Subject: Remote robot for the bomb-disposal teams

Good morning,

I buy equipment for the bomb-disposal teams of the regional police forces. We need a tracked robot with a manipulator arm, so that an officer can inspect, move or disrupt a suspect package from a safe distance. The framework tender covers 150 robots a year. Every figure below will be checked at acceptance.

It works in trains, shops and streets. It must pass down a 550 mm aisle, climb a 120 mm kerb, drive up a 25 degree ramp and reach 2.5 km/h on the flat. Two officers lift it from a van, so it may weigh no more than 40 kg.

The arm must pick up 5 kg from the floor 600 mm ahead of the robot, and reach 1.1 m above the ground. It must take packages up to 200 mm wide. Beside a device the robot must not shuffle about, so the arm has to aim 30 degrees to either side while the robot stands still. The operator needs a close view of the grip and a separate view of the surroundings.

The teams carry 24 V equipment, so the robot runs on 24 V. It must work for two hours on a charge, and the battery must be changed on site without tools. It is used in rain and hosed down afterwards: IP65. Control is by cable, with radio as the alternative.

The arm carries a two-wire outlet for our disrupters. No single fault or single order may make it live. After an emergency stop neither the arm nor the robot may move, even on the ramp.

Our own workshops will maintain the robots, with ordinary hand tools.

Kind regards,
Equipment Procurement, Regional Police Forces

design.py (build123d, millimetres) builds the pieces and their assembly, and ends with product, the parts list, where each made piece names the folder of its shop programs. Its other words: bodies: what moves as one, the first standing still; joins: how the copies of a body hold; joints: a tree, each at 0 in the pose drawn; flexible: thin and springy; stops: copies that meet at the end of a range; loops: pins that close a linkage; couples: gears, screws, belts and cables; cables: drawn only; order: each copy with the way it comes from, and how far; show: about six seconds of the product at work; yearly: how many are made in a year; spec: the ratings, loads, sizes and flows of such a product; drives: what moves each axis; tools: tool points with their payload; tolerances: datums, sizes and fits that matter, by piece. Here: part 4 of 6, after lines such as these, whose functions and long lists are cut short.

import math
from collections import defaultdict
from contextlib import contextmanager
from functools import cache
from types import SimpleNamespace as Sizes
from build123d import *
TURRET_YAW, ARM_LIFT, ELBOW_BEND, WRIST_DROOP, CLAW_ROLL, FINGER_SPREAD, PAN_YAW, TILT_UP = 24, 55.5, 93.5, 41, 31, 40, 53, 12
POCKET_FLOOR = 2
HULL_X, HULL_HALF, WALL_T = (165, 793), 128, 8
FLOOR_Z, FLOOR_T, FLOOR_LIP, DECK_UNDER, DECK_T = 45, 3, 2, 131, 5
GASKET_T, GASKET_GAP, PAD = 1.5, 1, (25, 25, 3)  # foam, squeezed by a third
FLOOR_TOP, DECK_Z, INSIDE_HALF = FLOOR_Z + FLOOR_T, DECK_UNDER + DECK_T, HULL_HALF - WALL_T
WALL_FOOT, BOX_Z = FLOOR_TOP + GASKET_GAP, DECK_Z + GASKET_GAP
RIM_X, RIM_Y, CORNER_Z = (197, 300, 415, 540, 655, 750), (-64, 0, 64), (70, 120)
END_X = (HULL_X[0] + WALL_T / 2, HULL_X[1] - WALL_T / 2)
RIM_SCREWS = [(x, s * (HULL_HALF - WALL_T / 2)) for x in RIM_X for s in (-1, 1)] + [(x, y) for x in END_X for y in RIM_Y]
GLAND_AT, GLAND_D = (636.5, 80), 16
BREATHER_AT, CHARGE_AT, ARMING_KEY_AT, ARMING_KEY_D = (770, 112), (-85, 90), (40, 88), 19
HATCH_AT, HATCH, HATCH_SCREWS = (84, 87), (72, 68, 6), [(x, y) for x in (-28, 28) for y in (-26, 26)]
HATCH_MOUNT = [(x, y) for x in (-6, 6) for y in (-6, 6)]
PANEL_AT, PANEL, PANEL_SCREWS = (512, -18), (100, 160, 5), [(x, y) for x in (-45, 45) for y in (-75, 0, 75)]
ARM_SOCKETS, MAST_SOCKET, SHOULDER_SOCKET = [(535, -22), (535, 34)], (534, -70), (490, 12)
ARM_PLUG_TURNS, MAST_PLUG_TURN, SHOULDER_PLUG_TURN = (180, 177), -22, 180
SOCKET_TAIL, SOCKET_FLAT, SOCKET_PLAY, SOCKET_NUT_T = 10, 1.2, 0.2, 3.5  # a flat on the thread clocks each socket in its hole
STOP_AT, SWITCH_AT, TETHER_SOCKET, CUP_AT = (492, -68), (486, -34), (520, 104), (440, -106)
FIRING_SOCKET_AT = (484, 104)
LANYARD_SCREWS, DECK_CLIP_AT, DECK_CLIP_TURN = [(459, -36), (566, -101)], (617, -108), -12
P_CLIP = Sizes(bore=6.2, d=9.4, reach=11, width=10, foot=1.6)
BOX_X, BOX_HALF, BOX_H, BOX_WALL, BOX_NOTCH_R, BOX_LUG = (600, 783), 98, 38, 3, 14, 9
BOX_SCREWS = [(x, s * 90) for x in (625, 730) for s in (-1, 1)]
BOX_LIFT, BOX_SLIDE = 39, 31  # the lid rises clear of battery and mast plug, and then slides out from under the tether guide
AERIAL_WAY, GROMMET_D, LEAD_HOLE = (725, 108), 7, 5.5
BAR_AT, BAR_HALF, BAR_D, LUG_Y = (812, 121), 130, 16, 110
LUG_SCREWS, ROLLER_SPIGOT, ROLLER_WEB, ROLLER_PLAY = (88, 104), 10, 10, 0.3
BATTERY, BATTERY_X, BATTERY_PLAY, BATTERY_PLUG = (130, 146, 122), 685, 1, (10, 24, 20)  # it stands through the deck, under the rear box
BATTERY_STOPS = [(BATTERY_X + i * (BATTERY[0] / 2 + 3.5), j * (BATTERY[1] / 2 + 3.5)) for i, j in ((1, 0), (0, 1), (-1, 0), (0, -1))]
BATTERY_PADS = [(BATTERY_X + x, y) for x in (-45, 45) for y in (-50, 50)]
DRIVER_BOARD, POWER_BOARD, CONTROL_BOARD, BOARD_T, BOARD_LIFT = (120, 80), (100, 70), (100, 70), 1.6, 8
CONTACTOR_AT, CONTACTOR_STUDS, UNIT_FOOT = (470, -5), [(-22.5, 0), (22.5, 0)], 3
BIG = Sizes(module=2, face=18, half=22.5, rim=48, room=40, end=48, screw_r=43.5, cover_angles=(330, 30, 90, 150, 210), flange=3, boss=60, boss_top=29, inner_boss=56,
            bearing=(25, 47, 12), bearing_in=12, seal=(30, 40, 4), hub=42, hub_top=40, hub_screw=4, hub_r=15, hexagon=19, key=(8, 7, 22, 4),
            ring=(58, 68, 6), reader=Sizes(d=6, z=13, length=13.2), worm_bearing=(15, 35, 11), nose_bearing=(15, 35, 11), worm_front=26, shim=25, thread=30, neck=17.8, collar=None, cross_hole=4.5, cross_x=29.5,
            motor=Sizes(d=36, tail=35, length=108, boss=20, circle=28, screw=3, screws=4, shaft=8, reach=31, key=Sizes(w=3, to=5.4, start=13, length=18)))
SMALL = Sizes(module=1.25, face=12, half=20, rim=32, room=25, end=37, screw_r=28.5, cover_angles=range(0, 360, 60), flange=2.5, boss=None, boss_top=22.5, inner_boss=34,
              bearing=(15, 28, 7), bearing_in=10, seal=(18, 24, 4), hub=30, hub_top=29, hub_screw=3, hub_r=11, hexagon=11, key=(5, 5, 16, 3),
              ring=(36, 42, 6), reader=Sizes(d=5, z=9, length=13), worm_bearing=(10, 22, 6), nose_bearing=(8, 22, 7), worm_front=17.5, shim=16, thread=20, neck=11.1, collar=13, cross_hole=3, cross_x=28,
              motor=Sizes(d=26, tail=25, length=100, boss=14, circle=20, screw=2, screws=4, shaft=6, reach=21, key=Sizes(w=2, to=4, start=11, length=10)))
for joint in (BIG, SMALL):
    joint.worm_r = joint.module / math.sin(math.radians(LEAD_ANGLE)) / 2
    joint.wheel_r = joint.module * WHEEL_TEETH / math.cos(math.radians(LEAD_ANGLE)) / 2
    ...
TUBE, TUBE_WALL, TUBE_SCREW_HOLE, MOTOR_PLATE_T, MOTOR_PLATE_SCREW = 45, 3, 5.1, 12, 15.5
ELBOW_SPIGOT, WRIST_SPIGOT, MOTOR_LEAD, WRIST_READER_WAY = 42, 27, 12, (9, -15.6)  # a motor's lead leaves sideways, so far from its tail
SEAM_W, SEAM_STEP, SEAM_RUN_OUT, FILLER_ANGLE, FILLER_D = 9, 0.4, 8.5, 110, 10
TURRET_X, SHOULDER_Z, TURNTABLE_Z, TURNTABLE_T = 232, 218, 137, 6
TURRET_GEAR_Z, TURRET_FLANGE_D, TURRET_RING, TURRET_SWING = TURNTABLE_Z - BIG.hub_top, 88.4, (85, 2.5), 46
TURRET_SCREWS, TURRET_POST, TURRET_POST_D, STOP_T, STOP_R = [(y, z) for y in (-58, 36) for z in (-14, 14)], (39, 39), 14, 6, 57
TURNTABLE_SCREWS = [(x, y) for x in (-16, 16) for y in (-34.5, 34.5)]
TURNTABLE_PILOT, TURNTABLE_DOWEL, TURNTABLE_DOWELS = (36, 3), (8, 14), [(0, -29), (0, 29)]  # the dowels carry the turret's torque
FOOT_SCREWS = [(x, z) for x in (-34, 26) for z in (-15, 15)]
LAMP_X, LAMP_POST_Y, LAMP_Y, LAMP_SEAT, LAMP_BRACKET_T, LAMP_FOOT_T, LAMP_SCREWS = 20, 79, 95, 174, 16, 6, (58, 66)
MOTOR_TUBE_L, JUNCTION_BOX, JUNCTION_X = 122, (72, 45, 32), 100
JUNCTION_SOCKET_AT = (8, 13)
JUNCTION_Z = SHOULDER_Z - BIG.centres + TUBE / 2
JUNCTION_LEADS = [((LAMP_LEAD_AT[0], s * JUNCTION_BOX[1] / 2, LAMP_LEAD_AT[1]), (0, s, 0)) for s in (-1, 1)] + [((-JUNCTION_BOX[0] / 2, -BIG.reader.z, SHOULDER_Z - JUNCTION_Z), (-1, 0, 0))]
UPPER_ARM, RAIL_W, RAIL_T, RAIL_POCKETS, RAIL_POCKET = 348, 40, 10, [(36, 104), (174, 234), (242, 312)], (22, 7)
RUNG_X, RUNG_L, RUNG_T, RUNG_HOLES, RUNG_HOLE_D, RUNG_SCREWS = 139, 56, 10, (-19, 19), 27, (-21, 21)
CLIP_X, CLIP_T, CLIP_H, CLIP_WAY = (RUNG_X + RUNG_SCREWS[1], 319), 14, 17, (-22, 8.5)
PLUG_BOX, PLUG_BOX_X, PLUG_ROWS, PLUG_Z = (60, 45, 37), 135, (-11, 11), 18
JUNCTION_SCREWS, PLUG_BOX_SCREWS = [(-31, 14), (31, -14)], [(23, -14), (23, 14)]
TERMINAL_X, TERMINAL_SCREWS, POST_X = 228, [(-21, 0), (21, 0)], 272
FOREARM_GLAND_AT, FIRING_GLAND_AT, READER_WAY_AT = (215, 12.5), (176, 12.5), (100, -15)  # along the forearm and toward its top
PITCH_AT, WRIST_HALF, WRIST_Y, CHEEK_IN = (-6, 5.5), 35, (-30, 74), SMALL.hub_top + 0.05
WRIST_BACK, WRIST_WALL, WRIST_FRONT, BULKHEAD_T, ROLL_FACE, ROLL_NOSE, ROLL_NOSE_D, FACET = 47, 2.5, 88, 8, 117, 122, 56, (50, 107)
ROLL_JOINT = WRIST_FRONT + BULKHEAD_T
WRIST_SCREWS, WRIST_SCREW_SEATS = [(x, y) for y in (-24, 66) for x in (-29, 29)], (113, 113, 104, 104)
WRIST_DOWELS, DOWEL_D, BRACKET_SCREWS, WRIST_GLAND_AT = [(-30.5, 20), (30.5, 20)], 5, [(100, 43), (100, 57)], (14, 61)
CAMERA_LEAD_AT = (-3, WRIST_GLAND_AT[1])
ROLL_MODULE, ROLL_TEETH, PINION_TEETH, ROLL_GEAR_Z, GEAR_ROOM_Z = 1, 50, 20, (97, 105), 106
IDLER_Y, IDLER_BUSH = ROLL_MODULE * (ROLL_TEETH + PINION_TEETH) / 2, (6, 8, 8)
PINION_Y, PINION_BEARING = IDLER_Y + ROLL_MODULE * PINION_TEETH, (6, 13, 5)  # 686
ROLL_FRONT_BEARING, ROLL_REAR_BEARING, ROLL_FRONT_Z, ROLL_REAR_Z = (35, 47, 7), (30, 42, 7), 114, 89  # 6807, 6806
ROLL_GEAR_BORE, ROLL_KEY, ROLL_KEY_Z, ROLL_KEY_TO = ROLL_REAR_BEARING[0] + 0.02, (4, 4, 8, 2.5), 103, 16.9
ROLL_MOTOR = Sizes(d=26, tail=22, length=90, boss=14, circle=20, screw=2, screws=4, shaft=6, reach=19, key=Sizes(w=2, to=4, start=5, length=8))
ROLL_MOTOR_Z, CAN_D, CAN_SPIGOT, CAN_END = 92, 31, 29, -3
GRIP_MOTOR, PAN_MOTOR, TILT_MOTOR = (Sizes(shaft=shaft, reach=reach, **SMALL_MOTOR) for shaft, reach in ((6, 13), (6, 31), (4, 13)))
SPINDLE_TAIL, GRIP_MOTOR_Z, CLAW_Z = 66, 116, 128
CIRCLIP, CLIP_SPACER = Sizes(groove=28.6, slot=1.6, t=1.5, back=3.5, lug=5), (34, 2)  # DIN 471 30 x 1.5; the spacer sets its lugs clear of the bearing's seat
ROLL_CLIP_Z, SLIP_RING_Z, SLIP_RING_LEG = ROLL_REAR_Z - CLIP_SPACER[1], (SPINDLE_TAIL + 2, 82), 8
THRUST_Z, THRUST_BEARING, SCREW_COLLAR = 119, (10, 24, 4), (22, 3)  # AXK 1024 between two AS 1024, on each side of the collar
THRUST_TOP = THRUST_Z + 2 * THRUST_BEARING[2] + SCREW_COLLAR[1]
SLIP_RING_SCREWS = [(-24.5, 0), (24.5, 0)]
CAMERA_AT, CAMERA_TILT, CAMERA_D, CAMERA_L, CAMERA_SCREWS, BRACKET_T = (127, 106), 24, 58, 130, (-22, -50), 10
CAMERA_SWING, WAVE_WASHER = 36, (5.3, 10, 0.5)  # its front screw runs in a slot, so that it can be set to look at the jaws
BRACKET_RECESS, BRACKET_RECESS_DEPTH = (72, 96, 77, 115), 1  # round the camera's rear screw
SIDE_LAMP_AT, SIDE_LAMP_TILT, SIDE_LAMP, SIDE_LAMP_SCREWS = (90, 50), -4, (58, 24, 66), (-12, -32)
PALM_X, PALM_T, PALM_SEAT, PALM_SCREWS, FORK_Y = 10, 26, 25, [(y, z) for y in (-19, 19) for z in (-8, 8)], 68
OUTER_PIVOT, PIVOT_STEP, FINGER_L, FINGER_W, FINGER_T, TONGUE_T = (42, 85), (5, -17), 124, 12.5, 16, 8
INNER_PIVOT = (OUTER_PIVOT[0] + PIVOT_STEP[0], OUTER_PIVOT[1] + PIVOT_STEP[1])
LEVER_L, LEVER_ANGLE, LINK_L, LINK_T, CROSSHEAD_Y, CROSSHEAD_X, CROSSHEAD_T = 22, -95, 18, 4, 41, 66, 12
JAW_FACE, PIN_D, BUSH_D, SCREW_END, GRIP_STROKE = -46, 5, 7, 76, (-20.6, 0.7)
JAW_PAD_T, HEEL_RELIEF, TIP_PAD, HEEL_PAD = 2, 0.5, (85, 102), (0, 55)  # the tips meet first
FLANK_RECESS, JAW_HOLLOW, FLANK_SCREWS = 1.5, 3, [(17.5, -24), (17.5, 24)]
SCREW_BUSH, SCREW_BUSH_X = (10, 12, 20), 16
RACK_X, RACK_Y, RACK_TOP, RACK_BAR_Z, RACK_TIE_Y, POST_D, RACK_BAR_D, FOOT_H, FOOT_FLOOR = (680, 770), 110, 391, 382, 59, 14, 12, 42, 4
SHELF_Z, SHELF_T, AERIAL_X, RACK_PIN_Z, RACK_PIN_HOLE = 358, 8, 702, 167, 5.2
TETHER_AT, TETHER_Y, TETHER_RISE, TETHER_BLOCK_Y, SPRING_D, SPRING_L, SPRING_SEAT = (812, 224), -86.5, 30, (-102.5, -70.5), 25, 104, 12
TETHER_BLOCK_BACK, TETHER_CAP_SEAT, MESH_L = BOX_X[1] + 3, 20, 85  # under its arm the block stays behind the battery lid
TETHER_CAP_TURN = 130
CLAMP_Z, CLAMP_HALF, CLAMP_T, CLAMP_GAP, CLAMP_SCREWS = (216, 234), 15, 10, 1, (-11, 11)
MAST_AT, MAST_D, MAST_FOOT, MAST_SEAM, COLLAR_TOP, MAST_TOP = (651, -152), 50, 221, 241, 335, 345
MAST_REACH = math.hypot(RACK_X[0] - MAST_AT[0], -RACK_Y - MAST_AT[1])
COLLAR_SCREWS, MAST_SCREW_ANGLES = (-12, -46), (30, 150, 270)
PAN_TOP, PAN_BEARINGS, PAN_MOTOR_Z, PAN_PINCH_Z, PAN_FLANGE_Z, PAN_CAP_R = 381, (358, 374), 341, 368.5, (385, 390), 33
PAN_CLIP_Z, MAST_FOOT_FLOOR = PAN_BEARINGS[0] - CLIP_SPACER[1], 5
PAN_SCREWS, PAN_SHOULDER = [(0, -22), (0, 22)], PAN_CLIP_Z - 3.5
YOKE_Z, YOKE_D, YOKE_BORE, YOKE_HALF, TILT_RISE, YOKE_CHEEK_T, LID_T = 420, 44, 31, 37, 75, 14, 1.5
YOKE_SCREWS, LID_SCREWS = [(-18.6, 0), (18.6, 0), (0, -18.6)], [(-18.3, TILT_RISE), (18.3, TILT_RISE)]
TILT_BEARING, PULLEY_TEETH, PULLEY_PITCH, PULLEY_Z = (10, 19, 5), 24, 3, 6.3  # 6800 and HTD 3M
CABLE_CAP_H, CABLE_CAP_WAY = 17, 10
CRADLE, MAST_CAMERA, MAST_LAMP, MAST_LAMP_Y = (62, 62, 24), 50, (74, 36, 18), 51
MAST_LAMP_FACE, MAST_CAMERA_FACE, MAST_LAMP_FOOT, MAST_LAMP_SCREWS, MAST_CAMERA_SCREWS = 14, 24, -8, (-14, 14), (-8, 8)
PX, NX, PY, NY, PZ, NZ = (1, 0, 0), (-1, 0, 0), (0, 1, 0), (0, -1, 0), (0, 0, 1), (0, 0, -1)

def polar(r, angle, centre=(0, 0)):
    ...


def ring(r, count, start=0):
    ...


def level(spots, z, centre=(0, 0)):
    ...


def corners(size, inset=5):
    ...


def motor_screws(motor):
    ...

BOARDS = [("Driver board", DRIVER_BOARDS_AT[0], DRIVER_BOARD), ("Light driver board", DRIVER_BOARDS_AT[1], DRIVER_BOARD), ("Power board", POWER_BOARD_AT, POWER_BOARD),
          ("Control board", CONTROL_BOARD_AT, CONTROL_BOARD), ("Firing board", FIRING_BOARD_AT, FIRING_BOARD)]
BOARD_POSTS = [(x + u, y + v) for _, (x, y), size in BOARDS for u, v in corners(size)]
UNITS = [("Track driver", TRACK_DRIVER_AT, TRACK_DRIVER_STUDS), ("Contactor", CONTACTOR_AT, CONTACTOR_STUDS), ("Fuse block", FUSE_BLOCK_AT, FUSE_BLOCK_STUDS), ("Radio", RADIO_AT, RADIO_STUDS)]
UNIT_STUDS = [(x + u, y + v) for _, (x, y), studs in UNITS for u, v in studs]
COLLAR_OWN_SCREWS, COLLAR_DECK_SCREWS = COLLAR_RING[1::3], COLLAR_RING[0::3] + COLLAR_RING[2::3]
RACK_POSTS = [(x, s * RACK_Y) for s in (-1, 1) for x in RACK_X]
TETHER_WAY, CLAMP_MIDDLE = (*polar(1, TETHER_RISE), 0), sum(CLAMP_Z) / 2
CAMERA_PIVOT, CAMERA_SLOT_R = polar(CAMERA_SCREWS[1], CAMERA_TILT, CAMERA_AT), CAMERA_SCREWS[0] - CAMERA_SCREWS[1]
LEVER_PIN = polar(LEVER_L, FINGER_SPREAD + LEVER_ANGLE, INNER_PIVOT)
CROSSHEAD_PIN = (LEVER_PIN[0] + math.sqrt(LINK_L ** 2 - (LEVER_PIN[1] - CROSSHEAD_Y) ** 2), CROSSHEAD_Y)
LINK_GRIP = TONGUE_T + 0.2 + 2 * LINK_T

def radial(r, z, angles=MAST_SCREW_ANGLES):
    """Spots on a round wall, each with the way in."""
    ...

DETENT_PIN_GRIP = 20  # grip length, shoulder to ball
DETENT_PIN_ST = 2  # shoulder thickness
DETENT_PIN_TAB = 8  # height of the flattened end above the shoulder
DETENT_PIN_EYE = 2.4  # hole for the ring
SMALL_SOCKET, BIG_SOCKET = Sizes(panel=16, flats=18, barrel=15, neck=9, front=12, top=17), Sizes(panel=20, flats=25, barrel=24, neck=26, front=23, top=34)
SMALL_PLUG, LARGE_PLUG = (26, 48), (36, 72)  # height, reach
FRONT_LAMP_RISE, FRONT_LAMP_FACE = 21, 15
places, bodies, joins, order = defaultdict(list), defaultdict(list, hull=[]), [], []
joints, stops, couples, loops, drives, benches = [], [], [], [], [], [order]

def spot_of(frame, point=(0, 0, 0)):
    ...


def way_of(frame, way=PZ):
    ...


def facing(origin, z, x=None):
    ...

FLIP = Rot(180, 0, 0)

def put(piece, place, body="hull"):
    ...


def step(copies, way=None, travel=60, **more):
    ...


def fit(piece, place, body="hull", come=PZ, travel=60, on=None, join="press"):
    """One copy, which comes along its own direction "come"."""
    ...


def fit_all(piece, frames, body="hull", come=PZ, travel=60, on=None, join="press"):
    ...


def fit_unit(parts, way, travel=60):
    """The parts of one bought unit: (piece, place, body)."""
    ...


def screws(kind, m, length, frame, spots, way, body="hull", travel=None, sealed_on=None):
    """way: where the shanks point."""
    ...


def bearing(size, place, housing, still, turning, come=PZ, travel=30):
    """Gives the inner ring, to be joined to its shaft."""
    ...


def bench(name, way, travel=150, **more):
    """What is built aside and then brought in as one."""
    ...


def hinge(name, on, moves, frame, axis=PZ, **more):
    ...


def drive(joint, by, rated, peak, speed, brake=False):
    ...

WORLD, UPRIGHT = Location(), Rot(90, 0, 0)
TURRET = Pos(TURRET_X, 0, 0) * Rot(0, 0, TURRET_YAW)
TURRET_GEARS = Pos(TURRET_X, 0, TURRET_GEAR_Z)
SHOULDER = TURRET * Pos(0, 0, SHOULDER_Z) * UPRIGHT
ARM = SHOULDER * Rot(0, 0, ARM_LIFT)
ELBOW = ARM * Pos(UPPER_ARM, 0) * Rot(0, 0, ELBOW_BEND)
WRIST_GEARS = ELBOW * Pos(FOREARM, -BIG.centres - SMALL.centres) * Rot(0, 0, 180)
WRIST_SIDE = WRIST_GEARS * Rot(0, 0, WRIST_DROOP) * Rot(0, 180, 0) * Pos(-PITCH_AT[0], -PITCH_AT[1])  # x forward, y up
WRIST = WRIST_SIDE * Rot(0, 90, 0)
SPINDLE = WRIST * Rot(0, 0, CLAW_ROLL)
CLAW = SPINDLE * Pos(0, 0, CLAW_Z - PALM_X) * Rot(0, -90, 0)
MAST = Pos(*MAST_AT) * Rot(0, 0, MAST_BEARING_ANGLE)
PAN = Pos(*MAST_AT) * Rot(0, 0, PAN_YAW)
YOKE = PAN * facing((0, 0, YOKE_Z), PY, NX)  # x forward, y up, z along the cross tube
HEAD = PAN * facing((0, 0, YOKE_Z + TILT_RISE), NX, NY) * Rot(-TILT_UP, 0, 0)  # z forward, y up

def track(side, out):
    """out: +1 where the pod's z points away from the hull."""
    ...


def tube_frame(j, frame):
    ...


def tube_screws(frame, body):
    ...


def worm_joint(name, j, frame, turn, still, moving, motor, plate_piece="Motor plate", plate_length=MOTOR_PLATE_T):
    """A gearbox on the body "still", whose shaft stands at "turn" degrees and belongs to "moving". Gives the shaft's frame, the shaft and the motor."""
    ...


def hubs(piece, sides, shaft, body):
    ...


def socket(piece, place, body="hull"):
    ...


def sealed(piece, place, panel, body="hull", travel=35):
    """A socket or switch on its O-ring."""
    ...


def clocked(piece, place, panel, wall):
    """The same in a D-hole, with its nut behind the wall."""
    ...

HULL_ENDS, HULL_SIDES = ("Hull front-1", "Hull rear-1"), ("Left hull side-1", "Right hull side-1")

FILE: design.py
def hull():
    front, rear = facing((HULL_X[0], 0, 0), PX, PY), facing((HULL_X[1] - WALL_T, 0, 0), PX, PY)

    def side_wall(s):
        fit("Left hull side" if s > 0 else "Right hull side", UPRIGHT * Pos(0, 0, INSIDE_HALF if s > 0 else -HULL_HALF), come=(0, 0, s))
        socket("Track gland", UPRIGHT * facing((*GLAND_AT, s * HULL_HALF), (0, 0, s)))

    side_wall(1)
    fit("Hull front", front, come=NZ)
    with bench("rear wall", list(PX), 60):
        wall = fit("Hull rear", rear)
        socket("Charge socket", rear * Pos(*CHARGE_AT, WALL_T) * Rot(0, 0, 90))
        clocked("Arming switch", rear * Pos(*ARMING_KEY_AT, WALL_T), ARMING_KEY_D, POCKET_FLOOR)
        fit_all("Bar lug", [UPRIGHT * Pos(0, 0, s * LUG_Y) for s in (-1, 1)], come=PX)
        screws("Cap", 4, 16, rear, [(s * LUG_Y, y, 0) for s in (-1, 1) for y in LUG_SCREWS], PZ, sealed_on=wall)
        fit("Rear bar", UPRIGHT * Pos(*BAR_AT), travel=300)
        for end in (WORLD, FLIP):
            fit("Bumper roller", roller := UPRIGHT * Pos(*BAR_AT) * end * Pos(0, 0, BAR_HALF))
            fit("Washer M6", washer := roller * Pos(0, 0, ROLLER_WEB + ROLLER_PLAY))
            screws("Button", 6, 12, washer, [(0, 0, 1.6)], NZ)
    side_wall(-1)
    socket("Breather", UPRIGHT * facing((*BREATHER_AT, -HULL_HALF), NZ))
    for s, side in zip((1, -1), HULL_SIDES):
        screws("Button", 4, 16, UPRIGHT, [(x, y, s * HULL_HALF) for x in END_X for y in CORNER_Z], (0, 0, -s), sealed_on=side)
    joins.extend([end, side, "glue"] for end in HULL_ENDS for side in HULL_SIDES)
    with bench("turret gearbox", list(PZ), 110):
        spun, shaft, motor = worm_joint("turret", BIG, TURRET_GEARS, TURRET_YAW, "hull", "turret", "Arm gearmotor", "Turret motor plate")
        fit("Shaft washer", spun * Pos(0, 0, BIG.hub_top), "turret", on="Turret flange-1", join="glue")
        screws("Button", 6, 12, spun, [(0, 0, BIG.hub_top + 2)], NZ, "turret")
        fit_all("Dowel 8x14", [spun * Pos(*at, BIG.hub_top + TURNTABLE_T - TURNTABLE_DOWEL[1]) for at in TURNTABLE_DOWELS], "turret", travel=15, on="Turret flange-1")
        hubs("Joint hub", [spun * FLIP], shaft, "turret")
        horns = fit("Turret stop", stop := spun * FLIP * Pos(0, 0, BIG.hub_top), "turret")
        screws("Countersunk", 4, 12, stop, level(ring(BIG.hub_r, 6), STOP_T), NZ, "turret")
        screws("Countersunk", 6, 16, stop, [(0, 0, STOP_T)], NZ, "turret")
    screws("Button", 6, 16, front, level(TURRET_SCREWS, 0, (0, TURRET_GEAR_Z)), PZ, sealed_on=HULL_ENDS[0])
    hinge("turret", "hull", "turret", TURRET_GEARS, range=(ends := [s * TURRET_SWING - TURRET_YAW for s in (-1, 1)]))
    stops.extend({"joint": "turret", "at": end, "between": [horns, "Turret post-1"]} for end in ends)
    drive("turret", motor, 120, 200, 12, True)
    hatch = fit("Front hatch", face := front * Pos(*HATCH_AT, -HATCH[2]), come=NZ, on=HULL_ENDS[0], join="glue")
    screws("Countersunk", 3, 12, face, level(HATCH_SCREWS, 0), PZ, sealed_on=hatch)
    screws("Button", 3, 6, face, level(HATCH_MOUNT, 0), PZ, sealed_on=hatch)  # they blank an accessory's threads


def tray():
    """The floor goes on before the deck, so that all is wired from above."""
    with bench("floor tray", list(NZ), 90):
        floor = fit("Hull floor", Pos(0, 0, FLOOR_Z))
        for piece, spots in (("Board standoff", BOARD_POSTS), ("Clinch stud M4x12", UNIT_STUDS), ("Clinch stud M6x12", BATTERY_STOPS)):
            fit_all(piece, [Pos(*at, FLOOR_Z) for at in spots], come=NZ, travel=15, on=floor)
        for piece, at, size in BOARDS:
            fit(piece, frame := Pos(*at, FLOOR_Z + BOARD_LIFT))
            screws("Button", 3, 5, frame, level(corners(size), BOARD_T), NZ)
        for piece, at, _ in UNITS:
            fit(piece, Pos(*at, FLOOR_TOP), travel=100)
        fit_all("Lock nut M4", [Pos(*at, FLOOR_TOP + UNIT_FOOT) for at in UNIT_STUDS], travel=50)
        fit("Turret post", Pos(TURRET_X + TURRET_POST[0], TURRET_POST[1], FLOOR_TOP), travel=100)
        fit("Floor gasket", Pos(0, 0, FLOOR_TOP), travel=100)
    fit_all("Floor screw", [Pos(*at, FLOOR_Z) * FLIP for at in RIM_SCREWS], travel=15)
    fit("Sealing washer", seal := Pos(TURRET_X + TURRET_POST[0], TURRET_POST[1], FLOOR_Z) * FLIP, travel=15)
    screws("Button", 6, 40, seal, [(0, 0, 1)], NZ)


TETHER_GUIDE = Pos(0, TETHER_Y) * UPRIGHT
SPRING = TETHER_GUIDE * facing((*TETHER_AT, 0), TETHER_WAY, NZ) * Pos(0, 0, -SPRING_SEAT)
PANEL_TOP = DECK_Z + PANEL[2]
ARM_PLUGS = [Pos(*at, PANEL_TOP) * Rot(0, 0, turn) for at, turn in zip(ARM_SOCKETS, ARM_PLUG_TURNS)]
MAST_PLUG, SHOULDER_PLUG = Pos(*MAST_SOCKET, PANEL_TOP) * Rot(0, 0, MAST_PLUG_TURN), Pos(*SHOULDER_SOCKET, PANEL_TOP) * Rot(0, 0, SHOULDER_PLUG_TURN)
FIRING_PLUG, DECK_CLIP = Pos(*FIRING_SOCKET_AT, DECK_Z), Pos(*DECK_CLIP_AT, DECK_Z) * Rot(0, 0, DECK_CLIP_TURN + 180)
TETHER_PLUG, AERIAL = Pos(*TETHER_SOCKET, DECK_Z), Pos(AERIAL_X, RACK_Y, SHELF_Z + SHELF_T)
MAST_INLET = Pos(*MAST_AT, MAST_FOOT) * FLIP


def rack():
    bars = [facing((x, 0, RACK_BAR_Z), PY, PX) for x in RACK_X]
    fit("Rack tie", tie := facing((sum(RACK_X) / 2, RACK_TIE_Y, RACK_BAR_Z), PX))
    for bar, s in zip(bars, (-1, 1)):
        fit("Rack bar", bar, come=(s, 0, 0))
        screws("Button", 4, 10, tie, [(0, 0, s * ((RACK_X[1] - RACK_X[0]) / 2 + RACK_BAR_D / 2))], (0, 0, -s))
    for s in (-1, 1):
        fit_all("Rack post", [Pos(x, s * RACK_Y) for x in RACK_X], come=(0, s, 0))
        screws("Button", 5, 10, WORLD, [(x, s * (RACK_Y + POST_D / 2), RACK_BAR_Z) for x in RACK_X], (0, -s, 0))
    fit("Aerial shelf", Pos(0, RACK_Y, SHELF_Z), come=NZ, travel=240)
    screws("Set", 4, 6, WORLD, [(x, RACK_Y + POST_D / 2 + 6, SHELF_Z + SHELF_T / 2) for x in RACK_X], NY)
    socket("Aerial socket", AERIAL)
    fit("Mast collar", collar := MAST * Pos(0, 0, COLLAR_TOP), come=NZ, travel=210)
    screws("Cap", 5, 20, collar, [(MAST_REACH, POST_D / 2 + 20, z) for z in COLLAR_SCREWS], NY)
    feet = fit_all("Rack foot", [Pos(*at, DECK_Z) for at in RACK_POSTS], come=NZ)
    pin, eye = facing((RACK_X[1] + DETENT_PIN_GRIP / 2, -RACK_Y, RACK_PIN_Z), PX, PY), DETENT_PIN_ST + DETENT_PIN_TAB - DETENT_PIN_EYE / 2 - 1.5
    shank, _ = fit_unit([("Detent pin", pin, "hull"), ("Detent pin ring", pin * Pos(0, 0, eye) * Rot(90, 0, 0) * Pos(0, 0, -eye), "hull")], list(PX), 35)
    joins.extend([shank, through, "snap"] for through in (feet[1], "Rack post-2"))  # its ball gives way in both

def deck():
    with bench("deck", list(PZ), 130):
        plate = fit("Deck", Pos(0, 0, DECK_UNDER))
        fit_all("Blind clinch nut M5", [Pos(*at, DECK_UNDER) for at in BOX_SCREWS], come=NZ, travel=20, on=plate)
        fit("Box gasket", Pos(0, 0, DECK_Z), on=plate, join="glue")
        fit_all("Washer M5", [Pos(*at, DECK_Z) for at in BOX_SCREWS], on=plate, join="glue")
        fit("Grommet", Pos(*AERIAL_WAY, DECK_Z), travel=40, on=plate)
        sealed("Small socket", TETHER_PLUG, SMALL_SOCKET.panel)
        socket("Firing socket", FIRING_PLUG)
        screws("Button", 3, 5, WORLD, level(LANYARD_SCREWS, DECK_Z), NZ, sealed_on=plate)
        fit("P-clip", DECK_CLIP)
        screws("Button", 5, 8, DECK_CLIP, [(0, 0, P_CLIP.foot)], NZ, sealed_on=plate)
        cup = fit("Tool cup", Pos(*CUP_AT, DECK_Z), on=plate, join="glue")
        screws("Button", 5, 10, WORLD, [(*CUP_AT, DECK_Z + 4)], NZ, sealed_on=cup)
        with bench("rack", list(PZ), 80):
            rack()
        screws("Button", 8, 20, WORLD, level(RACK_POSTS, DECK_UNDER), PZ, sealed_on=plate)
    screws("Countersunk", 4, 16, WORLD, level(COLLAR_DECK_SCREWS, DECK_Z, (TURRET_X, 0)), NZ, sealed_on=plate)
    screws("Countersunk", 4, 12, WORLD, level(RIM_SCREWS, DECK_Z), NZ, travel=110, sealed_on=plate)
    joins.extend([plate, wall, "glue"] for wall in (*HULL_ENDS, *HULL_SIDES, "Turret collar-1"))
    with bench("connector plate", list(PZ), 60):  # it lifts out on its leads; the fuses lie under it
        panel = fit("Connector plate", Pos(0, 0, DECK_Z), on=plate, join="glue")
        for piece, place in zip(("Large socket", "Large socket B"), ARM_PLUGS):
            clocked(piece, place, BIG_SOCKET.panel, PANEL[2])
        for piece, place in (("Small socket", MAST_PLUG), ("Small socket B", SHOULDER_PLUG)):
            clocked(piece, place, SMALL_SOCKET.panel, PANEL[2])
        socket("Stop button", Pos(*STOP_AT, PANEL_TOP))
        socket("Main switch", Pos(*SWITCH_AT, PANEL_TOP))
    screws("Countersunk", 3, 10, WORLD, level(PANEL_SCREWS, PANEL_TOP, PANEL_AT), NZ, sealed_on=panel)


def tether_guide():
    """It is threaded on the tether before the plug is moulded on, and comes off the robot with it."""
    with bench("tether guide", list(PY), 30):
        holder = fit("Tether block", TETHER_GUIDE)
        socket("Tether grip", SPRING)  # its mesh closes on the tether as this is pulled, so that the plug takes no pull
        fit("Tether spring", SPRING, travel=100, on=holder, join="glue")
        fit("Tether cap", cap := SPRING * Pos(0, 0, SPRING_L - TETHER_CAP_SEAT) * Rot(0, 0, TETHER_CAP_TURN))
        screws("Set", 4, 8, cap, [(SPRING_D / 2 + 8, 0, TETHER_CAP_SEAT / 2)], NX)
    fit("Tether clamp", clamp := Pos(RACK_X[1], -RACK_Y, CLAMP_MIDDLE), come=NY, travel=20)
    screws("Cap", 4, 20, clamp, [(x, -CLAMP_T, 0) for x in CLAMP_SCREWS], PY)


def battery():
    """It is changed on the finished robot, with every plug in. Four knobs free the lid; the battery is then unplugged and lifted out."""
    step([put("Battery", Pos(BATTERY_X, 0, FLOOR_TOP))], path=[[0, 0, 175], [-160, 0, 0], [0, -340, 0]])
    with bench("battery lid", None, path=[[0, 0, BOX_LIFT], [-BOX_SLIDE, 0, 0], [0, 0, 55], [-140, 0, 0], [0, -360, 0]]):
        lid = fit("Rear box", Pos(0, 0, BOX_Z))
        fit_all("Battery pad", [Pos(*at, BOX_Z + BOX_H - BOX_WALL - PAD[2]) for at in BATTERY_PADS], come=NZ, on=lid, join="glue")
    step([put("Knob M5x20", Pos(*at, BOX_Z + BOX_LUG)) for at in BOX_SCREWS], path=[[0, 0, 95], [-160, 0, 0], [0, -360, 0]])


FRONT_LAMPS = [TURRET * facing((LAMP_X, s * LAMP_Y, LAMP_SEAT), NX, NY) for s in (-1, 1)]
JUNCTION = TURRET * Pos(JUNCTION_X, 0, JUNCTION_Z)
JUNCTION_PLUG = JUNCTION * facing((JUNCTION_SOCKET_AT[0], -JUNCTION_BOX[1] / 2, JUNCTION_SOCKET_AT[1]), NY, PX)
FOREARM_SIDE = ELBOW * Pos(0, -BIG.centres, TUBE / 2)
FOREARM_PLUGS = [FOREARM_SIDE * facing((PLUG_BOX_X - PLUG_BOX[0] / 2, row, PLUG_Z), NX, PZ) for row in PLUG_ROWS]
FOREARM_GLAND, FIRING_GLAND, READER_GROMMET = (ELBOW * facing((along, -BIG.centres - up, -TUBE / 2), NZ) for along, up in (FOREARM_GLAND_AT, FIRING_GLAND_AT, READER_WAY_AT))
WRIST_GLAND, CAMERA_GROMMET = (WRIST * facing((-WRIST_HALF, *at), NX) for at in (WRIST_GLAND_AT, CAMERA_LEAD_AT))


def shoulder():
    with bench("shoulder", list(PZ), 60):
        spun, shaft, motor = worm_joint("shoulder", BIG, SHOULDER, ARM_LIFT, "turret", "upper arm", "Arm gearmotor")
        fit("Filler plug", SHOULDER * facing((*polar(BIG.rim, FILLER_ANGLE), 0), polar(1, FILLER_ANGLE)), "turret", travel=15)
        tube = fit("Motor tube", frame := tube_frame(BIG, SHOULDER), "turret", travel=130)
        tube_screws(frame, "turret")
        fit("Tube plug", frame * Pos(0, 0, MOTOR_TUBE_L), "turret", on=tube)
        with bench("junction box", list(PZ), 60):
            box = fit("Junction box", JUNCTION, "turret")
            for spot, way in JUNCTION_LEADS:
                fit("Lead grommet", JUNCTION * facing(spot, way), "turret", travel=10, on=box)
            sealed("Small socket B", JUNCTION_PLUG, SMALL_SOCKET.panel, "turret")
            step([put("Panel nut M16", JUNCTION_PLUG * Pos(0, 0, -4) * FLIP, "turret")], path=[[round(10 * v, 4) for v in way_of(JUNCTION, PY)], [0, 0, -40]])
        screws("Cap", 3, 20, JUNCTION, level(JUNCTION_SCREWS, 16), NZ, "turret")
        fit("Turntable", table := TURRET * Pos(0, 0, TURNTABLE_Z), "turret", NZ)
        screws("Countersunk", 6, 16, table, level(FOOT_SCREWS, 0), PZ, "turret")
    screws("Cap", 6, 16, table, level(TURNTABLE_SCREWS, TURNTABLE_T), NZ, "turret", 130, "Turret flange-1")  # straight down past the shaft, before the hubs go on
    hubs("Joint hub", [spun, spun * FLIP], shaft, "upper arm")
    # The whole ranges of shoulder and elbow need the turret centred; elsewhere the controller keeps the arm off the tracks, the mast and the aerial
    hinge("shoulder", "turret", "upper arm", SHOULDER, range=[12 - ARM_LIFT, 195 - ARM_LIFT])
    drive("shoulder", motor, 120, 200, 12, True)


def front_lamps():
    for s, lamp in zip((-1, 1), FRONT_LAMPS):
        with bench(f"front lamp {s + 2}", list(PZ), 140):
            fit("Lamp bracket", TURRET * facing((LAMP_X, 0, 0), (s, 0, 0), (0, s, 0)), "turret")
            fit_unit([("Front lamp", lamp, "turret"), ("Front lamp lens", lamp * Pos(0, FRONT_LAMP_RISE, FRONT_LAMP_FACE - 3), "turret")], list(PZ))
            screws("Cap", 5, 16, lamp, [(0, -8, 0)], PY, "turret")
        screws("Cap", 4, 12, TURRET, [(LAMP_X, s * y, TURNTABLE_Z + TURNTABLE_T + LAMP_FOOT_T) for y in LAMP_SCREWS], NZ, "turret", 130)


def forearm():
    """Four screws free either end of the tube, which then slides off its spigot and bares the motor."""
    spun, shaft, motor = worm_joint("elbow", BIG, ELBOW, -ELBOW_BEND, "forearm", "upper arm", "Elbow gearmotor", "Elbow motor plate", ELBOW_SPIGOT)
    hubs("Joint hub", [spun, spun * FLIP], shaft, "upper arm")
    hinge("elbow", "upper arm", "forearm", ELBOW, range=[-62 - ELBOW_BEND, 178 - ELBOW_BEND])
    drive("elbow", motor, 60, 110, 18, True)
    frame, post = tube_frame(BIG, ELBOW), FOREARM_SIDE * Pos(POST_X, 0)
    with bench("forearm tube", way_of(frame), 130):
        tube = fit("Forearm", frame, "forearm")
        stud = put("Clinch stud M6x12", post * Pos(0, 0, -TUBE_WALL), "forearm")
        step([stud], path=[[round(v * far, 4) for v in way] for way, far in ((way_of(post, NZ), 14), (way_of(frame), 40))])  # pressed home on a horn anvil
        joins.append([stud, tube, "press"])
        for place in (READER_GROMMET, FOREARM_SIDE * Pos(TERMINAL_X, 0)):
            fit("Lead grommet", place, "forearm", travel=10, on=tube)
    tube_screws(frame, "forearm")
    with bench("wrist gearbox", way_of(frame), 130):
        spun, shaft, motor = worm_joint("wrist", SMALL, WRIST_GEARS, WRIST_DROOP, "forearm", "wrist", "Wrist gearmotor", "Wrist motor plate", WRIST_SPIGOT)
        hubs("Wrist hub", [spun, spun * FLIP], shaft, "wrist")
    tube_screws(tube_frame(SMALL, WRIST_GEARS), "forearm")
    hinge("wrist", "forearm", "wrist", WRIST_GEARS, range=[-90 - WRIST_DROOP, 90 - WRIST_DROOP])
    drive("wrist", motor, 22, 35, 25, True)
    fit("Plug box", box := FOREARM_SIDE * Pos(PLUG_BOX_X, 0), "forearm")
    screws("Cap", 3, 22, box, level(PLUG_BOX_SCREWS, 18), NZ, "forearm")
    for piece, place in zip(("Small socket B", "Small socket"), FOREARM_PLUGS):
        sealed(piece, place, SMALL_SOCKET.panel, "forearm", 14)
    base = FOREARM_SIDE * Pos(TERMINAL_X, 0)
    fit_unit([("Terminal base", base, "forearm")] + [("Terminal lever", base * Pos(x, 0), "forearm") for x in (-9, 9)], way_of(base))
    screws("Button", 3, 6, base, level(TERMINAL_SCREWS, 3), NZ, "forearm")
    fit("Accessory post", post, "forearm", travel=20)
    fit_all("Short gland", [FOREARM_GLAND, FIRING_GLAND], "forearm", travel=35)


def upper_arm():
    def rail(side):
        fit("Arm rail", side * Pos(0, 0, BIG.hub_top), "upper arm")
        rail_screws(side, 0)

    def rail_screws(side, x):
        screws("Button", 4, 16, side, level(ring(BIG.hub_r, 6), face, (x, 0)), NZ, "upper arm")
        screws("Button", 6, 20, side, [(x, 0, face)], NZ, "upper arm")

    face, far = BIG.hub_top + RAIL_T, ARM * FLIP
    rail(far)
    fit("Rung", ARM * facing((RUNG_X, 0, 0), PY, PX), "upper arm", NY)
    screws("Cap", 5, 20, far, [(RUNG_X + RUNG_SCREWS[0], 0, face)], NZ, "upper arm")
    for x, kind, length in zip(CLIP_X, ("Cap", "Button"), (20, 10)):  # the firing cable keeps to the far rail
        fit("P-clip", far * Pos(x, 0, face), "upper arm")
        screws(kind, 5, length, far, [(x, 0, face + P_CLIP.foot)], NZ, "upper arm")
    with bench("forearm", way_of(ARM), 150):
        forearm()
    rail_screws(far, UPPER_ARM)
    rail(ARM)
    rail_screws(ARM, UPPER_ARM)
    screws("Cap", 5, 20, ARM, [(RUNG_X + RUNG_SCREWS[0], 0, face)], NZ, "upper arm")
    for x, length in zip(CLIP_X, (35, 25)):
        fit("Cable clip", clip := ARM * facing((x, 0, face), PX, PY), "upper arm", PY)
        fit("Cable clip", clip * Pos(0, CLIP_H) * FLIP, "upper arm", NY)  # after the cables are laid in
        screws("Cap", 5, length, ARM, [(x, 0, face + CLIP_H)], NZ, "upper arm")


CAMERA = WRIST_SIDE * Pos(*CAMERA_AT, WRIST_HALF + BRACKET_T + CAMERA_D / 2 + 1) * Rot(0, 0, CAMERA_TILT) * facing((0, 0, 0), PX, PZ)
SIDE_LAMP_FRAME = WRIST_SIDE * Pos(*SIDE_LAMP_AT, -WRIST_HALF - BRACKET_T - SIDE_LAMP[1] / 2) * Rot(0, 0, SIDE_LAMP_TILT) * facing((0, 0, 0), PX, PY)


def circlip(frame, body):
    fit("Circlip spacer", frame, body, NZ)
    fit("Circlip 30", frame * Pos(0, 0, -CIRCLIP.t), body, NZ)


def wrist():
    with bench("wrist box", way_of(WRIST), 110):
        box = fit("Wrist box", WRIST, "wrist")
        fit("Motor can", WRIST * Pos(0, PINION_Y), "wrist", NZ, 20, box, "glue")
        for place in (WRIST * facing((WRIST_HALF, *WRIST_GLAND_AT), PX), CAMERA_GROMMET):
            fit("Lead grommet", place, "wrist", travel=10, on=box)
    for s in (-1, 1):
        screws("Countersunk", 3, 10, WRIST_SIDE, level(ring(SMALL.hub_r, 6), s * WRIST_HALF, PITCH_AT), (0, 0, -s), "wrist")
    socket("Cable gland", WRIST_GLAND, "wrist")
    meshed = lambda turn, teeth: 270 - 180 / PINION_TEETH + (90 - turn) * teeth / PINION_TEETH
    idler_turn = meshed(CLAW_ROLL, ROLL_TEETH)
    idler_frame, pinion_frame = (WRIST * Pos(0, y) * Rot(0, 0, turn) for y, turn in ((IDLER_Y, idler_turn), (PINION_Y, meshed(idler_turn, PINION_TEETH))))
    with bench("roll cassette", way_of(WRIST), 100):
        bulkhead = fit("Wrist bulkhead", WRIST, "wrist")
        rear = bearing("6806", WRIST * Pos(0, 0, ROLL_REAR_Z), bulkhead, "wrist", "claw")
        roll = fit_unit([("Roll gearmotor", WRIST * Pos(0, PINION_Y, ROLL_MOTOR_Z), "wrist"), ("Roll gearmotor shaft", pinion_frame * Pos(0, 0, ROLL_MOTOR_Z), "roll pinion")], way_of(WRIST, NZ))
        screws("Countersunk", 2, 8, WRIST, level(motor_screws(ROLL_MOTOR), ROLL_JOINT, (0, PINION_Y)), NZ, "wrist")
        pinion = fit("Roll pinion", pinion_frame, "roll pinion", on=roll[1])
        fit("Dowel 6x24", WRIST * Pos(0, IDLER_Y, WRIST_FRONT), "wrist", on=bulkhead)
        with bench("roll idler", way_of(WRIST), 30):
            idler = fit("Roll idler", idler_frame, "roll idler")
            fit("Bush 6x8x8", idler_frame * Pos(0, 0, ROLL_GEAR_Z[0]), "roll idler", on=idler)
        fit_all("Dowel 5x14", [WRIST * Pos(*spot) for spot in level(WRIST_DOWELS, WRIST_FRONT + 1)], "wrist", on=bulkhead)
        with bench("roll nose", way_of(WRIST), 90):
            housing = fit("Roll housing", WRIST, "wrist")
            front = bearing("6807", WRIST * Pos(0, 0, ROLL_FRONT_Z), housing, "wrist", "claw", NZ)
            outboard = bearing("686", WRIST * Pos(0, PINION_Y, GEAR_ROOM_Z), housing, "wrist", "roll pinion", NZ)
            with bench("roll spindle", way_of(WRIST), 90):
                spindle = fit("Roll spindle", SPINDLE, "claw")
                fit("Roll key", SPINDLE * Pos(ROLL_REAR_BEARING[0] / 2 - ROLL_KEY[3], 0, ROLL_KEY_Z), "claw", PX, on=spindle)
                grip = fit_unit([("Grip gearmotor", at := SPINDLE * Pos(0, 0, GRIP_MOTOR_Z), "claw"), ("Grip gearmotor shaft", at, "grip screw")], way_of(WRIST, NZ), 70)
                screws("Countersunk", 2, 8, SPINDLE, level(motor_screws(GRIP_MOTOR), THRUST_Z), NZ, "claw")
            gear = fit("Roll gear", SPINDLE, "claw", NZ, 70)
        circlip(SPINDLE * Pos(0, 0, ROLL_CLIP_Z), "claw")
        rotor, _ = fit_unit([("Slip ring rotor", SPINDLE * Pos(0, 0, SLIP_RING_Z[0]), "claw"), ("Slip ring stator", WRIST, "wrist")], way_of(WRIST, NZ))
        screws("Cap", 2, 12, WRIST, level(SLIP_RING_SCREWS, WRIST_FRONT - SLIP_RING_LEG), PZ, "wrist")
    joins.extend([[rear, spindle, "press"], [front, spindle, "press"], [rotor, spindle, "glue"]])
    joins.append([outboard, roll[1], "glue"])  # it slides on, in retaining compound: the gearmotor's own bearings take no pressing force
    for spot, z, length in zip(WRIST_SCREWS, WRIST_SCREW_SEATS, (35, 35, 25, 25)):
        screws("Cap", 4, length, WRIST, [(*spot, z)], NZ, "wrist")
    hinge("roll", "wrist", "claw", WRIST * Pos(0, 0, ROLL_JOINT))
    for name, frame in (("roll idler", idler_frame), ("roll pinion", pinion_frame)):
        hinge(name, "wrist", name, frame * Pos(0, 0, ROLL_JOINT))
    couples.append({"follows": "roll idler", "drive": "roll", "ratio": -ROLL_TEETH / PINION_TEETH, "between": [idler, gear]})
    couples.append({"follows": "roll pinion", "drive": "roll idler", "ratio": -1, "between": [pinion, idler]})
    drive("roll", roll, 10, 15, 60, True)
    holder = fit("Camera bracket", bracket := WRIST_SIDE * Pos(0, 0, WRIST_HALF), "wrist")
    screws("Countersunk", 4, 16, bracket, level(BRACKET_SCREWS, BRACKET_T), NZ, "wrist")
    fit_unit([(piece, CAMERA * Pos(0, 0, z), "wrist camera") for piece, z in (("Wrist camera", 0), ("Wrist camera bezel", 0), ("Wrist camera lamps", -7), ("Wrist camera lens", -5.5))], way_of(bracket))
    fit_all("Wave washer M5", washers := [bracket * Pos(*polar(s, CAMERA_TILT, CAMERA_AT), z) * FLIP for s, z in zip(CAMERA_SCREWS, (0, BRACKET_RECESS_DEPTH))], "wrist camera", travel=18)
    in_slot, _ = fit_all("Button screw M5x16", [washer * Pos(0, 0, WAVE_WASHER[2]) for washer in washers], "wrist camera", travel=18)
    hinge("camera aim", "wrist", "wrist camera", bracket * Pos(*CAMERA_PIVOT), range=[-CAMERA_SWING, 0], holds_by=[in_slot, holder])
    stops.extend({"joint": "camera aim", "at": end, "between": [in_slot, holder]} for end in (-CAMERA_SWING, 0))
    with bench("side lamp", way_of(WRIST_SIDE, NZ), 40):
        fit("Side lamp bracket", bracket := WRIST_SIDE * Pos(0, 0, -WRIST_HALF - BRACKET_T), "wrist")
        fit_unit([("Side lamp", SIDE_LAMP_FRAME, "wrist"), ("Side lamp plug", SIDE_LAMP_FRAME, "wrist")] + [("Side lamp lens", SIDE_LAMP_FRAME * Pos(x, 0, -2.5), "wrist") for x in (-17, 17)], way_of(bracket, NZ))
        screws("Countersunk", 4, 16, bracket, [(*polar(s, SIDE_LAMP_TILT, SIDE_LAMP_AT), BRACKET_T) for s in SIDE_LAMP_SCREWS], NZ, "wrist")
    screws("Button", 4, 16, bracket, level(BRACKET_SCREWS, 0), PZ, "wrist")
    return grip


def claw(motor):
    def pin(piece, frame, grip, body):
        fit(piece, frame * Pos(0, 0, grip / 2), body, travel=35)
        fit("E-clip 4", frame * Pos(0, 0, -grip / 2 - 0.85), body, NX, 8)

    def bushed(name, piece, frame, body, eyes, way, pads=()):
        with bench(name, way, 60):
            part = fit(piece, frame, body)
            for eye, t in eyes:
                fit(f"Bush 5x7x{t}", frame * Pos(*eye, -t / 2), body, on=part)
            for pad, relief in pads:
                fit(pad, frame * facing((0, JAW_FACE + JAW_PAD_T + relief, 0), NY, PX), body, travel=15, on=part, join="glue")

    def thrust_bearing(z, first, last):
        for piece, lift, body in (("Thrust washer", 0, first), ("Thrust needles", 1, "claw"), ("Thrust washer", 3, last)):
            fit(piece, SPINDLE * Pos(0, 0, z + lift), body, travel=90)

    thrust_bearing(THRUST_Z, "claw", "grip screw")
    screw = fit("Lead screw", SPINDLE, "grip screw")
    thrust_bearing(THRUST_TOP - THRUST_BEARING[2], "grip screw", "claw")
    with bench("claw frame", way_of(CLAW, PX), 90):
        frame = fit("Claw frame", CLAW, "claw")
        fit("Screw bush", CLAW * facing((SCREW_BUSH_X, 0, 0), PX), "claw", on=frame)
        for s in (-1, 1):
            screws("Button", 3, 6, CLAW, level(FLANK_SCREWS, s * PALM_T / 2), (0, 0, -s), "claw")  # they blank a tool's threads
    screws("Cap", 4, 20, CLAW, [(PALM_SEAT, y, z) for y, z in PALM_SCREWS], NX, "claw")
    with bench("crosshead", way_of(CLAW, PX), 40):
        head = fit("Crosshead", CLAW * Pos(CROSSHEAD_X, 0), "crosshead")
        nut = fit("Lead nut", CLAW * facing((CROSSHEAD_X, 0, 0), PX), "crosshead", on=head)
        fit_all("Bush 5x7x8", [CLAW * Pos(CROSSHEAD_PIN[0], s * CROSSHEAD_Y, -TONGUE_T / 2) for s in (-1, 1)], "crosshead", on=head)
    fit("Screw cap", cap := CLAW * facing((SCREW_END, 0, 0), PX), "grip screw")
    screws("Button", 4, 12, cap, [(0, 0, 6)], NZ, "grip screw")
    joints.append({"name": "grip", "type": "slide", "on": "claw", "moves": "crosshead", "at": spot_of(CLAW, (CROSSHEAD_X, 0, 0)), "axis": way_of(CLAW, PX), "range": list(GRIP_STROKE)})
    hinge("grip screw", "claw", "grip screw", SPINDLE * Pos(0, 0, THRUST_Z))
    couples.append({"follows": "grip screw", "drive": "grip", "ratio": -180, "between": [screw, nut], "unit": True})
    drive("grip", motor, 1800, 2200, 4.5)
    slant = math.degrees(math.atan2(LEVER_PIN[1] - CROSSHEAD_PIN[1], LEVER_PIN[0] - CROSSHEAD_PIN[0]))
    for k, side in enumerate((CLAW, CLAW * FLIP), 1):
        outer, inner, jaw, link = (f"{word} {k}" for word in ("outer finger", "inner finger", "jaw", "claw link"))
        roots = [side * Pos(*at) * Rot(0, 0, FINGER_SPREAD) for at in (OUTER_PIVOT, INNER_PIVOT)]
        tips, knee, wrist_pin = [root * Pos(FINGER_L, 0) for root in roots], side * Pos(*LEVER_PIN), side * Pos(*CROSSHEAD_PIN)
        bushed(inner, "Inner finger", roots[1], inner, [((0, 0), FINGER_T), (polar(LEVER_L, LEVER_ANGLE), TONGUE_T)], way_of(roots[1], PX))
        bushed(outer, "Outer finger", roots[0], outer, [((0, 0), FINGER_T)], way_of(roots[0], PX))
        bushed(jaw, "Jaw", tips[0] * Rot(0, 0, -FINGER_SPREAD), jaw, [((0, 0), TONGUE_T), (PIVOT_STEP, TONGUE_T)], way_of(side, PX), [("Tip pad", 0), ("Heel pad", HEEL_RELIEF)])
        for s in (-1, 1):
            fit("Claw link", wrist_pin * Rot(0, 0, slant) * Pos(0, 0, s * (LINK_GRIP - LINK_T) / 2 - LINK_T / 2), link, (0, 0, s))
        upward = WORLD if k == 1 else FLIP
        for root, tip, body in zip(roots, tips, (outer, inner)):
            pin("Long pin", root * upward, PALM_T, "claw")
            pin("Short pin", tip * upward * Pos(0, 0, (FINGER_T - LINK_GRIP) / 2), LINK_GRIP, body)
            hinge(body, "claw", body, root)
        for frame in (knee, wrist_pin):
            pin("Short pin", frame * upward, LINK_GRIP, link)
        hinge(jaw, outer, jaw, tips[0])
        hinge(link, "crosshead", link, wrist_pin)
        loops.extend({"between": pair, "at": spot_of(frame), "axis": way_of(frame)} for pair, frame in (([link, inner], knee), ([jaw, inner], tips[1])))

def camera_head():
    """It is built on the cradle, whose nest backs each trunnion while its bearing is pressed on."""
    cheeks = [YOKE * Rot(0, turn, 0) * Pos(0, 0, YOKE_HALF) for turn in (180, 0)]
    cradle = fit("Camera cradle", HEAD, "tilt")
    pins = [fit("Trunnion", cheek * Pos(0, TILT_RISE), "tilt", on=cradle) for cheek in cheeks]
    joins.append([*fit_unit([("Mast camera", HEAD, "tilt"), ("Mast camera lens", HEAD * Pos(0, 0, MAST_CAMERA_FACE - 3), "tilt")], way_of(HEAD), 70), "glue"])
    screws("Button", 3, 10, HEAD, [(x, -CRADLE[1] / 2, 0) for x in MAST_CAMERA_SCREWS], PY, "tilt")
    lamp = HEAD * Pos(0, MAST_LAMP_Y, MAST_LAMP_FACE)
    fit_unit([("Mast lamp", lamp, "tilt")] + [("Mast lamp lens", lamp * Pos(x, 0, -2.5), "tilt") for x in (-15, 15)], list(PZ))
    screws("Button", 3, 10, HEAD, [(x, CRADLE[1] / 2 + 4.5, MAST_LAMP_FOOT) for x in MAST_LAMP_SCREWS], NY, "tilt")
    for cheek, trunnion, driven in zip(cheeks, pins, (True, False)):
        with bench("belt cheek" if driven else "cable cheek", way_of(cheek), 80):
            name = fit("Yoke cheek", cheek, "pan")
            joins.append([bearing("6800", cheek * Pos(0, TILT_RISE), name, "pan", "tilt", NZ), trunnion, "press"])
            if driven:
                motor = fit_unit([("Tilt gearmotor", cheek * Rot(0, 0, 30), "pan"), ("Tilt gearmotor shaft", cheek, "tilt pulley")], way_of(cheek, NZ))
                screws("Countersunk", 2, 10, cheek, level(ring(TILT_MOTOR.circle / 2, 3, 90), TILT_BEARING[2] + 1), NZ, "pan")
        if driven:
            low = fit("Motor pulley", cheek * Pos(0, 0, PULLEY_Z), "tilt pulley", on=motor[1], join="glue")  # the flats drive; retaining compound keeps the pulleys on
            high = fit("Tilt pulley", cheek * Pos(0, TILT_RISE, PULLEY_Z), "tilt", on=trunnion, join="glue")
            belt = fit("Tilt belt", cheek * Pos(0, 0, PULLEY_Z + 0.5), "pan")
        fit("Belt lid" if driven else "Cable lid", lid := cheek * Pos(0, 0, YOKE_CHEEK_T), "pan")
        screws("Button", 3, 8, lid, level(LID_SCREWS, LID_T), NZ, "pan")
        if driven:
            with bench("yoke tube", way_of(cheek, NZ), 90):  # it slides over the tilt motor
                fit("Yoke tube", YOKE, "pan")
                fit("Yoke saddle", YOKE, "pan", NY)
                spindle = fit("Pan spindle", PAN, "pan", NZ)
                screws("Countersunk", 4, 20, PAN, level(PAN_SCREWS, PAN_FLANGE_Z[0]), PZ, "pan")
        else:
            cap = fit("Cable cap", lid * Pos(0, 0, LID_T), "pan")
            fit("Lead boot", lid * facing((0, YOKE_D / 2, LID_T + CABLE_CAP_WAY), PY), "pan", travel=10, on=cap)
        screws("Cap" if not driven else "Button", 3, 22 if driven else 40, lid, level(YOKE_SCREWS, LID_T + (0 if driven else CABLE_CAP_H)), NZ, "pan")
    hinge("tilt", "pan", "tilt", cheeks[0] * Pos(0, TILT_RISE), range=[-90 + TILT_UP, 90 + TILT_UP])
    hinge("tilt pulley", "pan", "tilt pulley", cheeks[0])
    couples.append({"follows": "tilt pulley", "drive": "tilt", "between": [low, high], "belt": belt})
    drive("tilt", motor, 1, 2, 30)
    return spindle


def mast():
    with bench("mast", list(PZ), 160):
        housing = fit("Pan housing", MAST)
        upper = bearing("6806", MAST * Pos(0, 0, PAN_BEARINGS[1]), housing, "hull", "pan")
        fit("Pan cap", MAST * Pos(0, 0, PAN_TOP))
        screws("Button", 3, 8, MAST, level(ring(PAN_CAP_R, 3), PAN_TOP + 2), NZ)
        with bench("camera head", list(PZ), 60):
            spindle = camera_head()
        lower = bearing("6806", MAST * Pos(0, 0, PAN_BEARINGS[0]), housing, "hull", "pan", NZ)  # last: until now its seat is the anvil's way to the upper ring
        joins.extend([inner, spindle, "press"] for inner in (lower, upper))
        circlip(PAN * Pos(0, 0, PAN_CLIP_Z), "pan")
        with bench("mast column", list(NZ), 45):
            fit("Mast column", MAST)
            motor = fit_unit([("Pan gearmotor", MAST * Pos(0, 0, PAN_MOTOR_Z), "hull"), ("Pan gearmotor shaft", PAN * Pos(0, 0, PAN_MOTOR_Z), "pan")], list(NZ), 140)
            screws("Countersunk", 2, 8, MAST, level(motor_screws(PAN_MOTOR), MAST_TOP), NZ)
        for spot, way in radial(30, MAST_TOP - 5):
            screws("Button", 3, 10, MAST, [spot], way)
        screws("Set", 4, 10, PAN, [(0.375 * PAN_MOTOR.shaft + 10, 0, PAN_PINCH_Z)], NX, "pan")  # between the bearings, above the ribbon
        screws("Set", 5, 8, PAN, [(37, 0, PAN_PINCH_Z)], NX)  # plugs the key's way
    with bench("mast foot", list(NZ), 20):
        fit("Mast foot", MAST)
        clocked("Small socket", MAST_INLET, SMALL_SOCKET.panel, MAST_FOOT_FLOOR)
    for spot, way in radial(MAST_D / 2, MAST_SEAM + 5):
        screws("Button", 3, 10, MAST, [spot], way)
    screws("Set", 5, 8, MAST, [(*polar(MAST_D / 2 + 8, -69), COLLAR_TOP - 9)], polar(-1, -69))
    hinge("pan", "hull", "pan", PAN * Pos(0, 0, PAN_TOP), range=[-180 - PAN_YAW, 180 - PAN_YAW])
    drive("pan", motor, 1.5, 2.5, 45)


def plugs():
    """The first arm cable and the mast cable are coded A, the second arm cable and the shoulder cable B."""
    for piece, place in zip(("Large angled plug", "Large angled plug B"), ARM_PLUGS):
        fit(piece, place, travel=30)
        fit("Cable marker", place * facing(plug_tail(BIG_SOCKET, LARGE_PLUG, 0)[0], PX), travel=10)
    fit("Small angled plug", MAST_PLUG, travel=30)
    fit("Small angled plug", MAST_INLET, travel=15)
    fit("Small angled plug B", SHOULDER_PLUG, travel=30)
    fit("Small angled plug B", JUNCTION_PLUG, "turret", travel=30)
    fit("Tether plug", TETHER_PLUG, travel=30)
    fit("Firing plug", FIRING_PLUG, travel=30)
    fit("Aerial", AERIAL, travel=30)
    for piece, place in zip(("Straight plug B", "Straight plug"), FOREARM_PLUGS):
        fit(piece, place, "forearm", travel=12)


def plug_tail(size, plug, out):
    """Where an angled plug's cable leaves it, and a point farther out."""
    return [(plug[1] + run, 0, size.neck + plug[0] - size.front / 2 - 1) for run in (0, out)]


hull()
track("Left", 1)
track("Right", -1)
tray()
deck()
tether_guide()
shoulder()
upper_arm()
front_lamps()
claw(wrist())
mast()
plugs()
battery()


# ================================================================ cables
cables = []
BLACK_CABLE, RED_CABLE, TEAL_CABLE = "black rubber", "red rubber", "#1d7c88 rubber"


def cable(d, *legs, finish=BLACK_CABLE):
    """Legs are (body, frame, corners): the cable follows the straights between the corners, and rounds each corner as widely as they allow."""
    on, spots = zip(*[(body, Vector(spot_of(frame, spot))) for body, frame, path in legs for spot in path])
    runs = [b - a for a, b in zip(spots, spots[1:])]
    room = [run.length * (1 if k in (0, len(runs) - 1) else 0.5) for k, run in enumerate(runs)]
    through = [(on[0], spots[0], runs[0])]
    for k in range(1, len(runs)):
        trim = min(room[k - 1], room[k])
        through += [(on[k], spots[k] + run.normalized() * (side * trim), run) for side, run in ((-1, runs[k - 1]), (1, runs[k]))]
    through.append((on[-1], spots[-1], runs[-1]))
    kept = through[:1] + [b for a, b in zip(through, through[1:-1]) if (b[1] - a[1]).length > 2 * d < (b[1] - spots[-1]).length] + through[-1:]
    cables.append({"d": d, "finish": finish, "through": [[body, [round(v, 2) for v in at], [round(v, 4) for v in way.normalized()]] for body, at, way in kept]})


def in_hull(d, *path, finish=BLACK_CABLE):
    cable(d, ("hull", WORLD, path), finish=finish)


def rising(at, z0, z1):
    return [(*at, z0), (*at, z1)]


def header(board_at, at, z, top=FLOOR_Z + BOARD_LIFT + BOARD_T):
    """From a board's socket up to z."""
    return rising((board_at[0] + at[0], board_at[1] + at[1]), top + 2, z)


def under(at, z, foot=PANEL_TOP - SOCKET_TAIL):
    """From z up to the back of a socket in the deck."""
    return rising(at, z, foot)
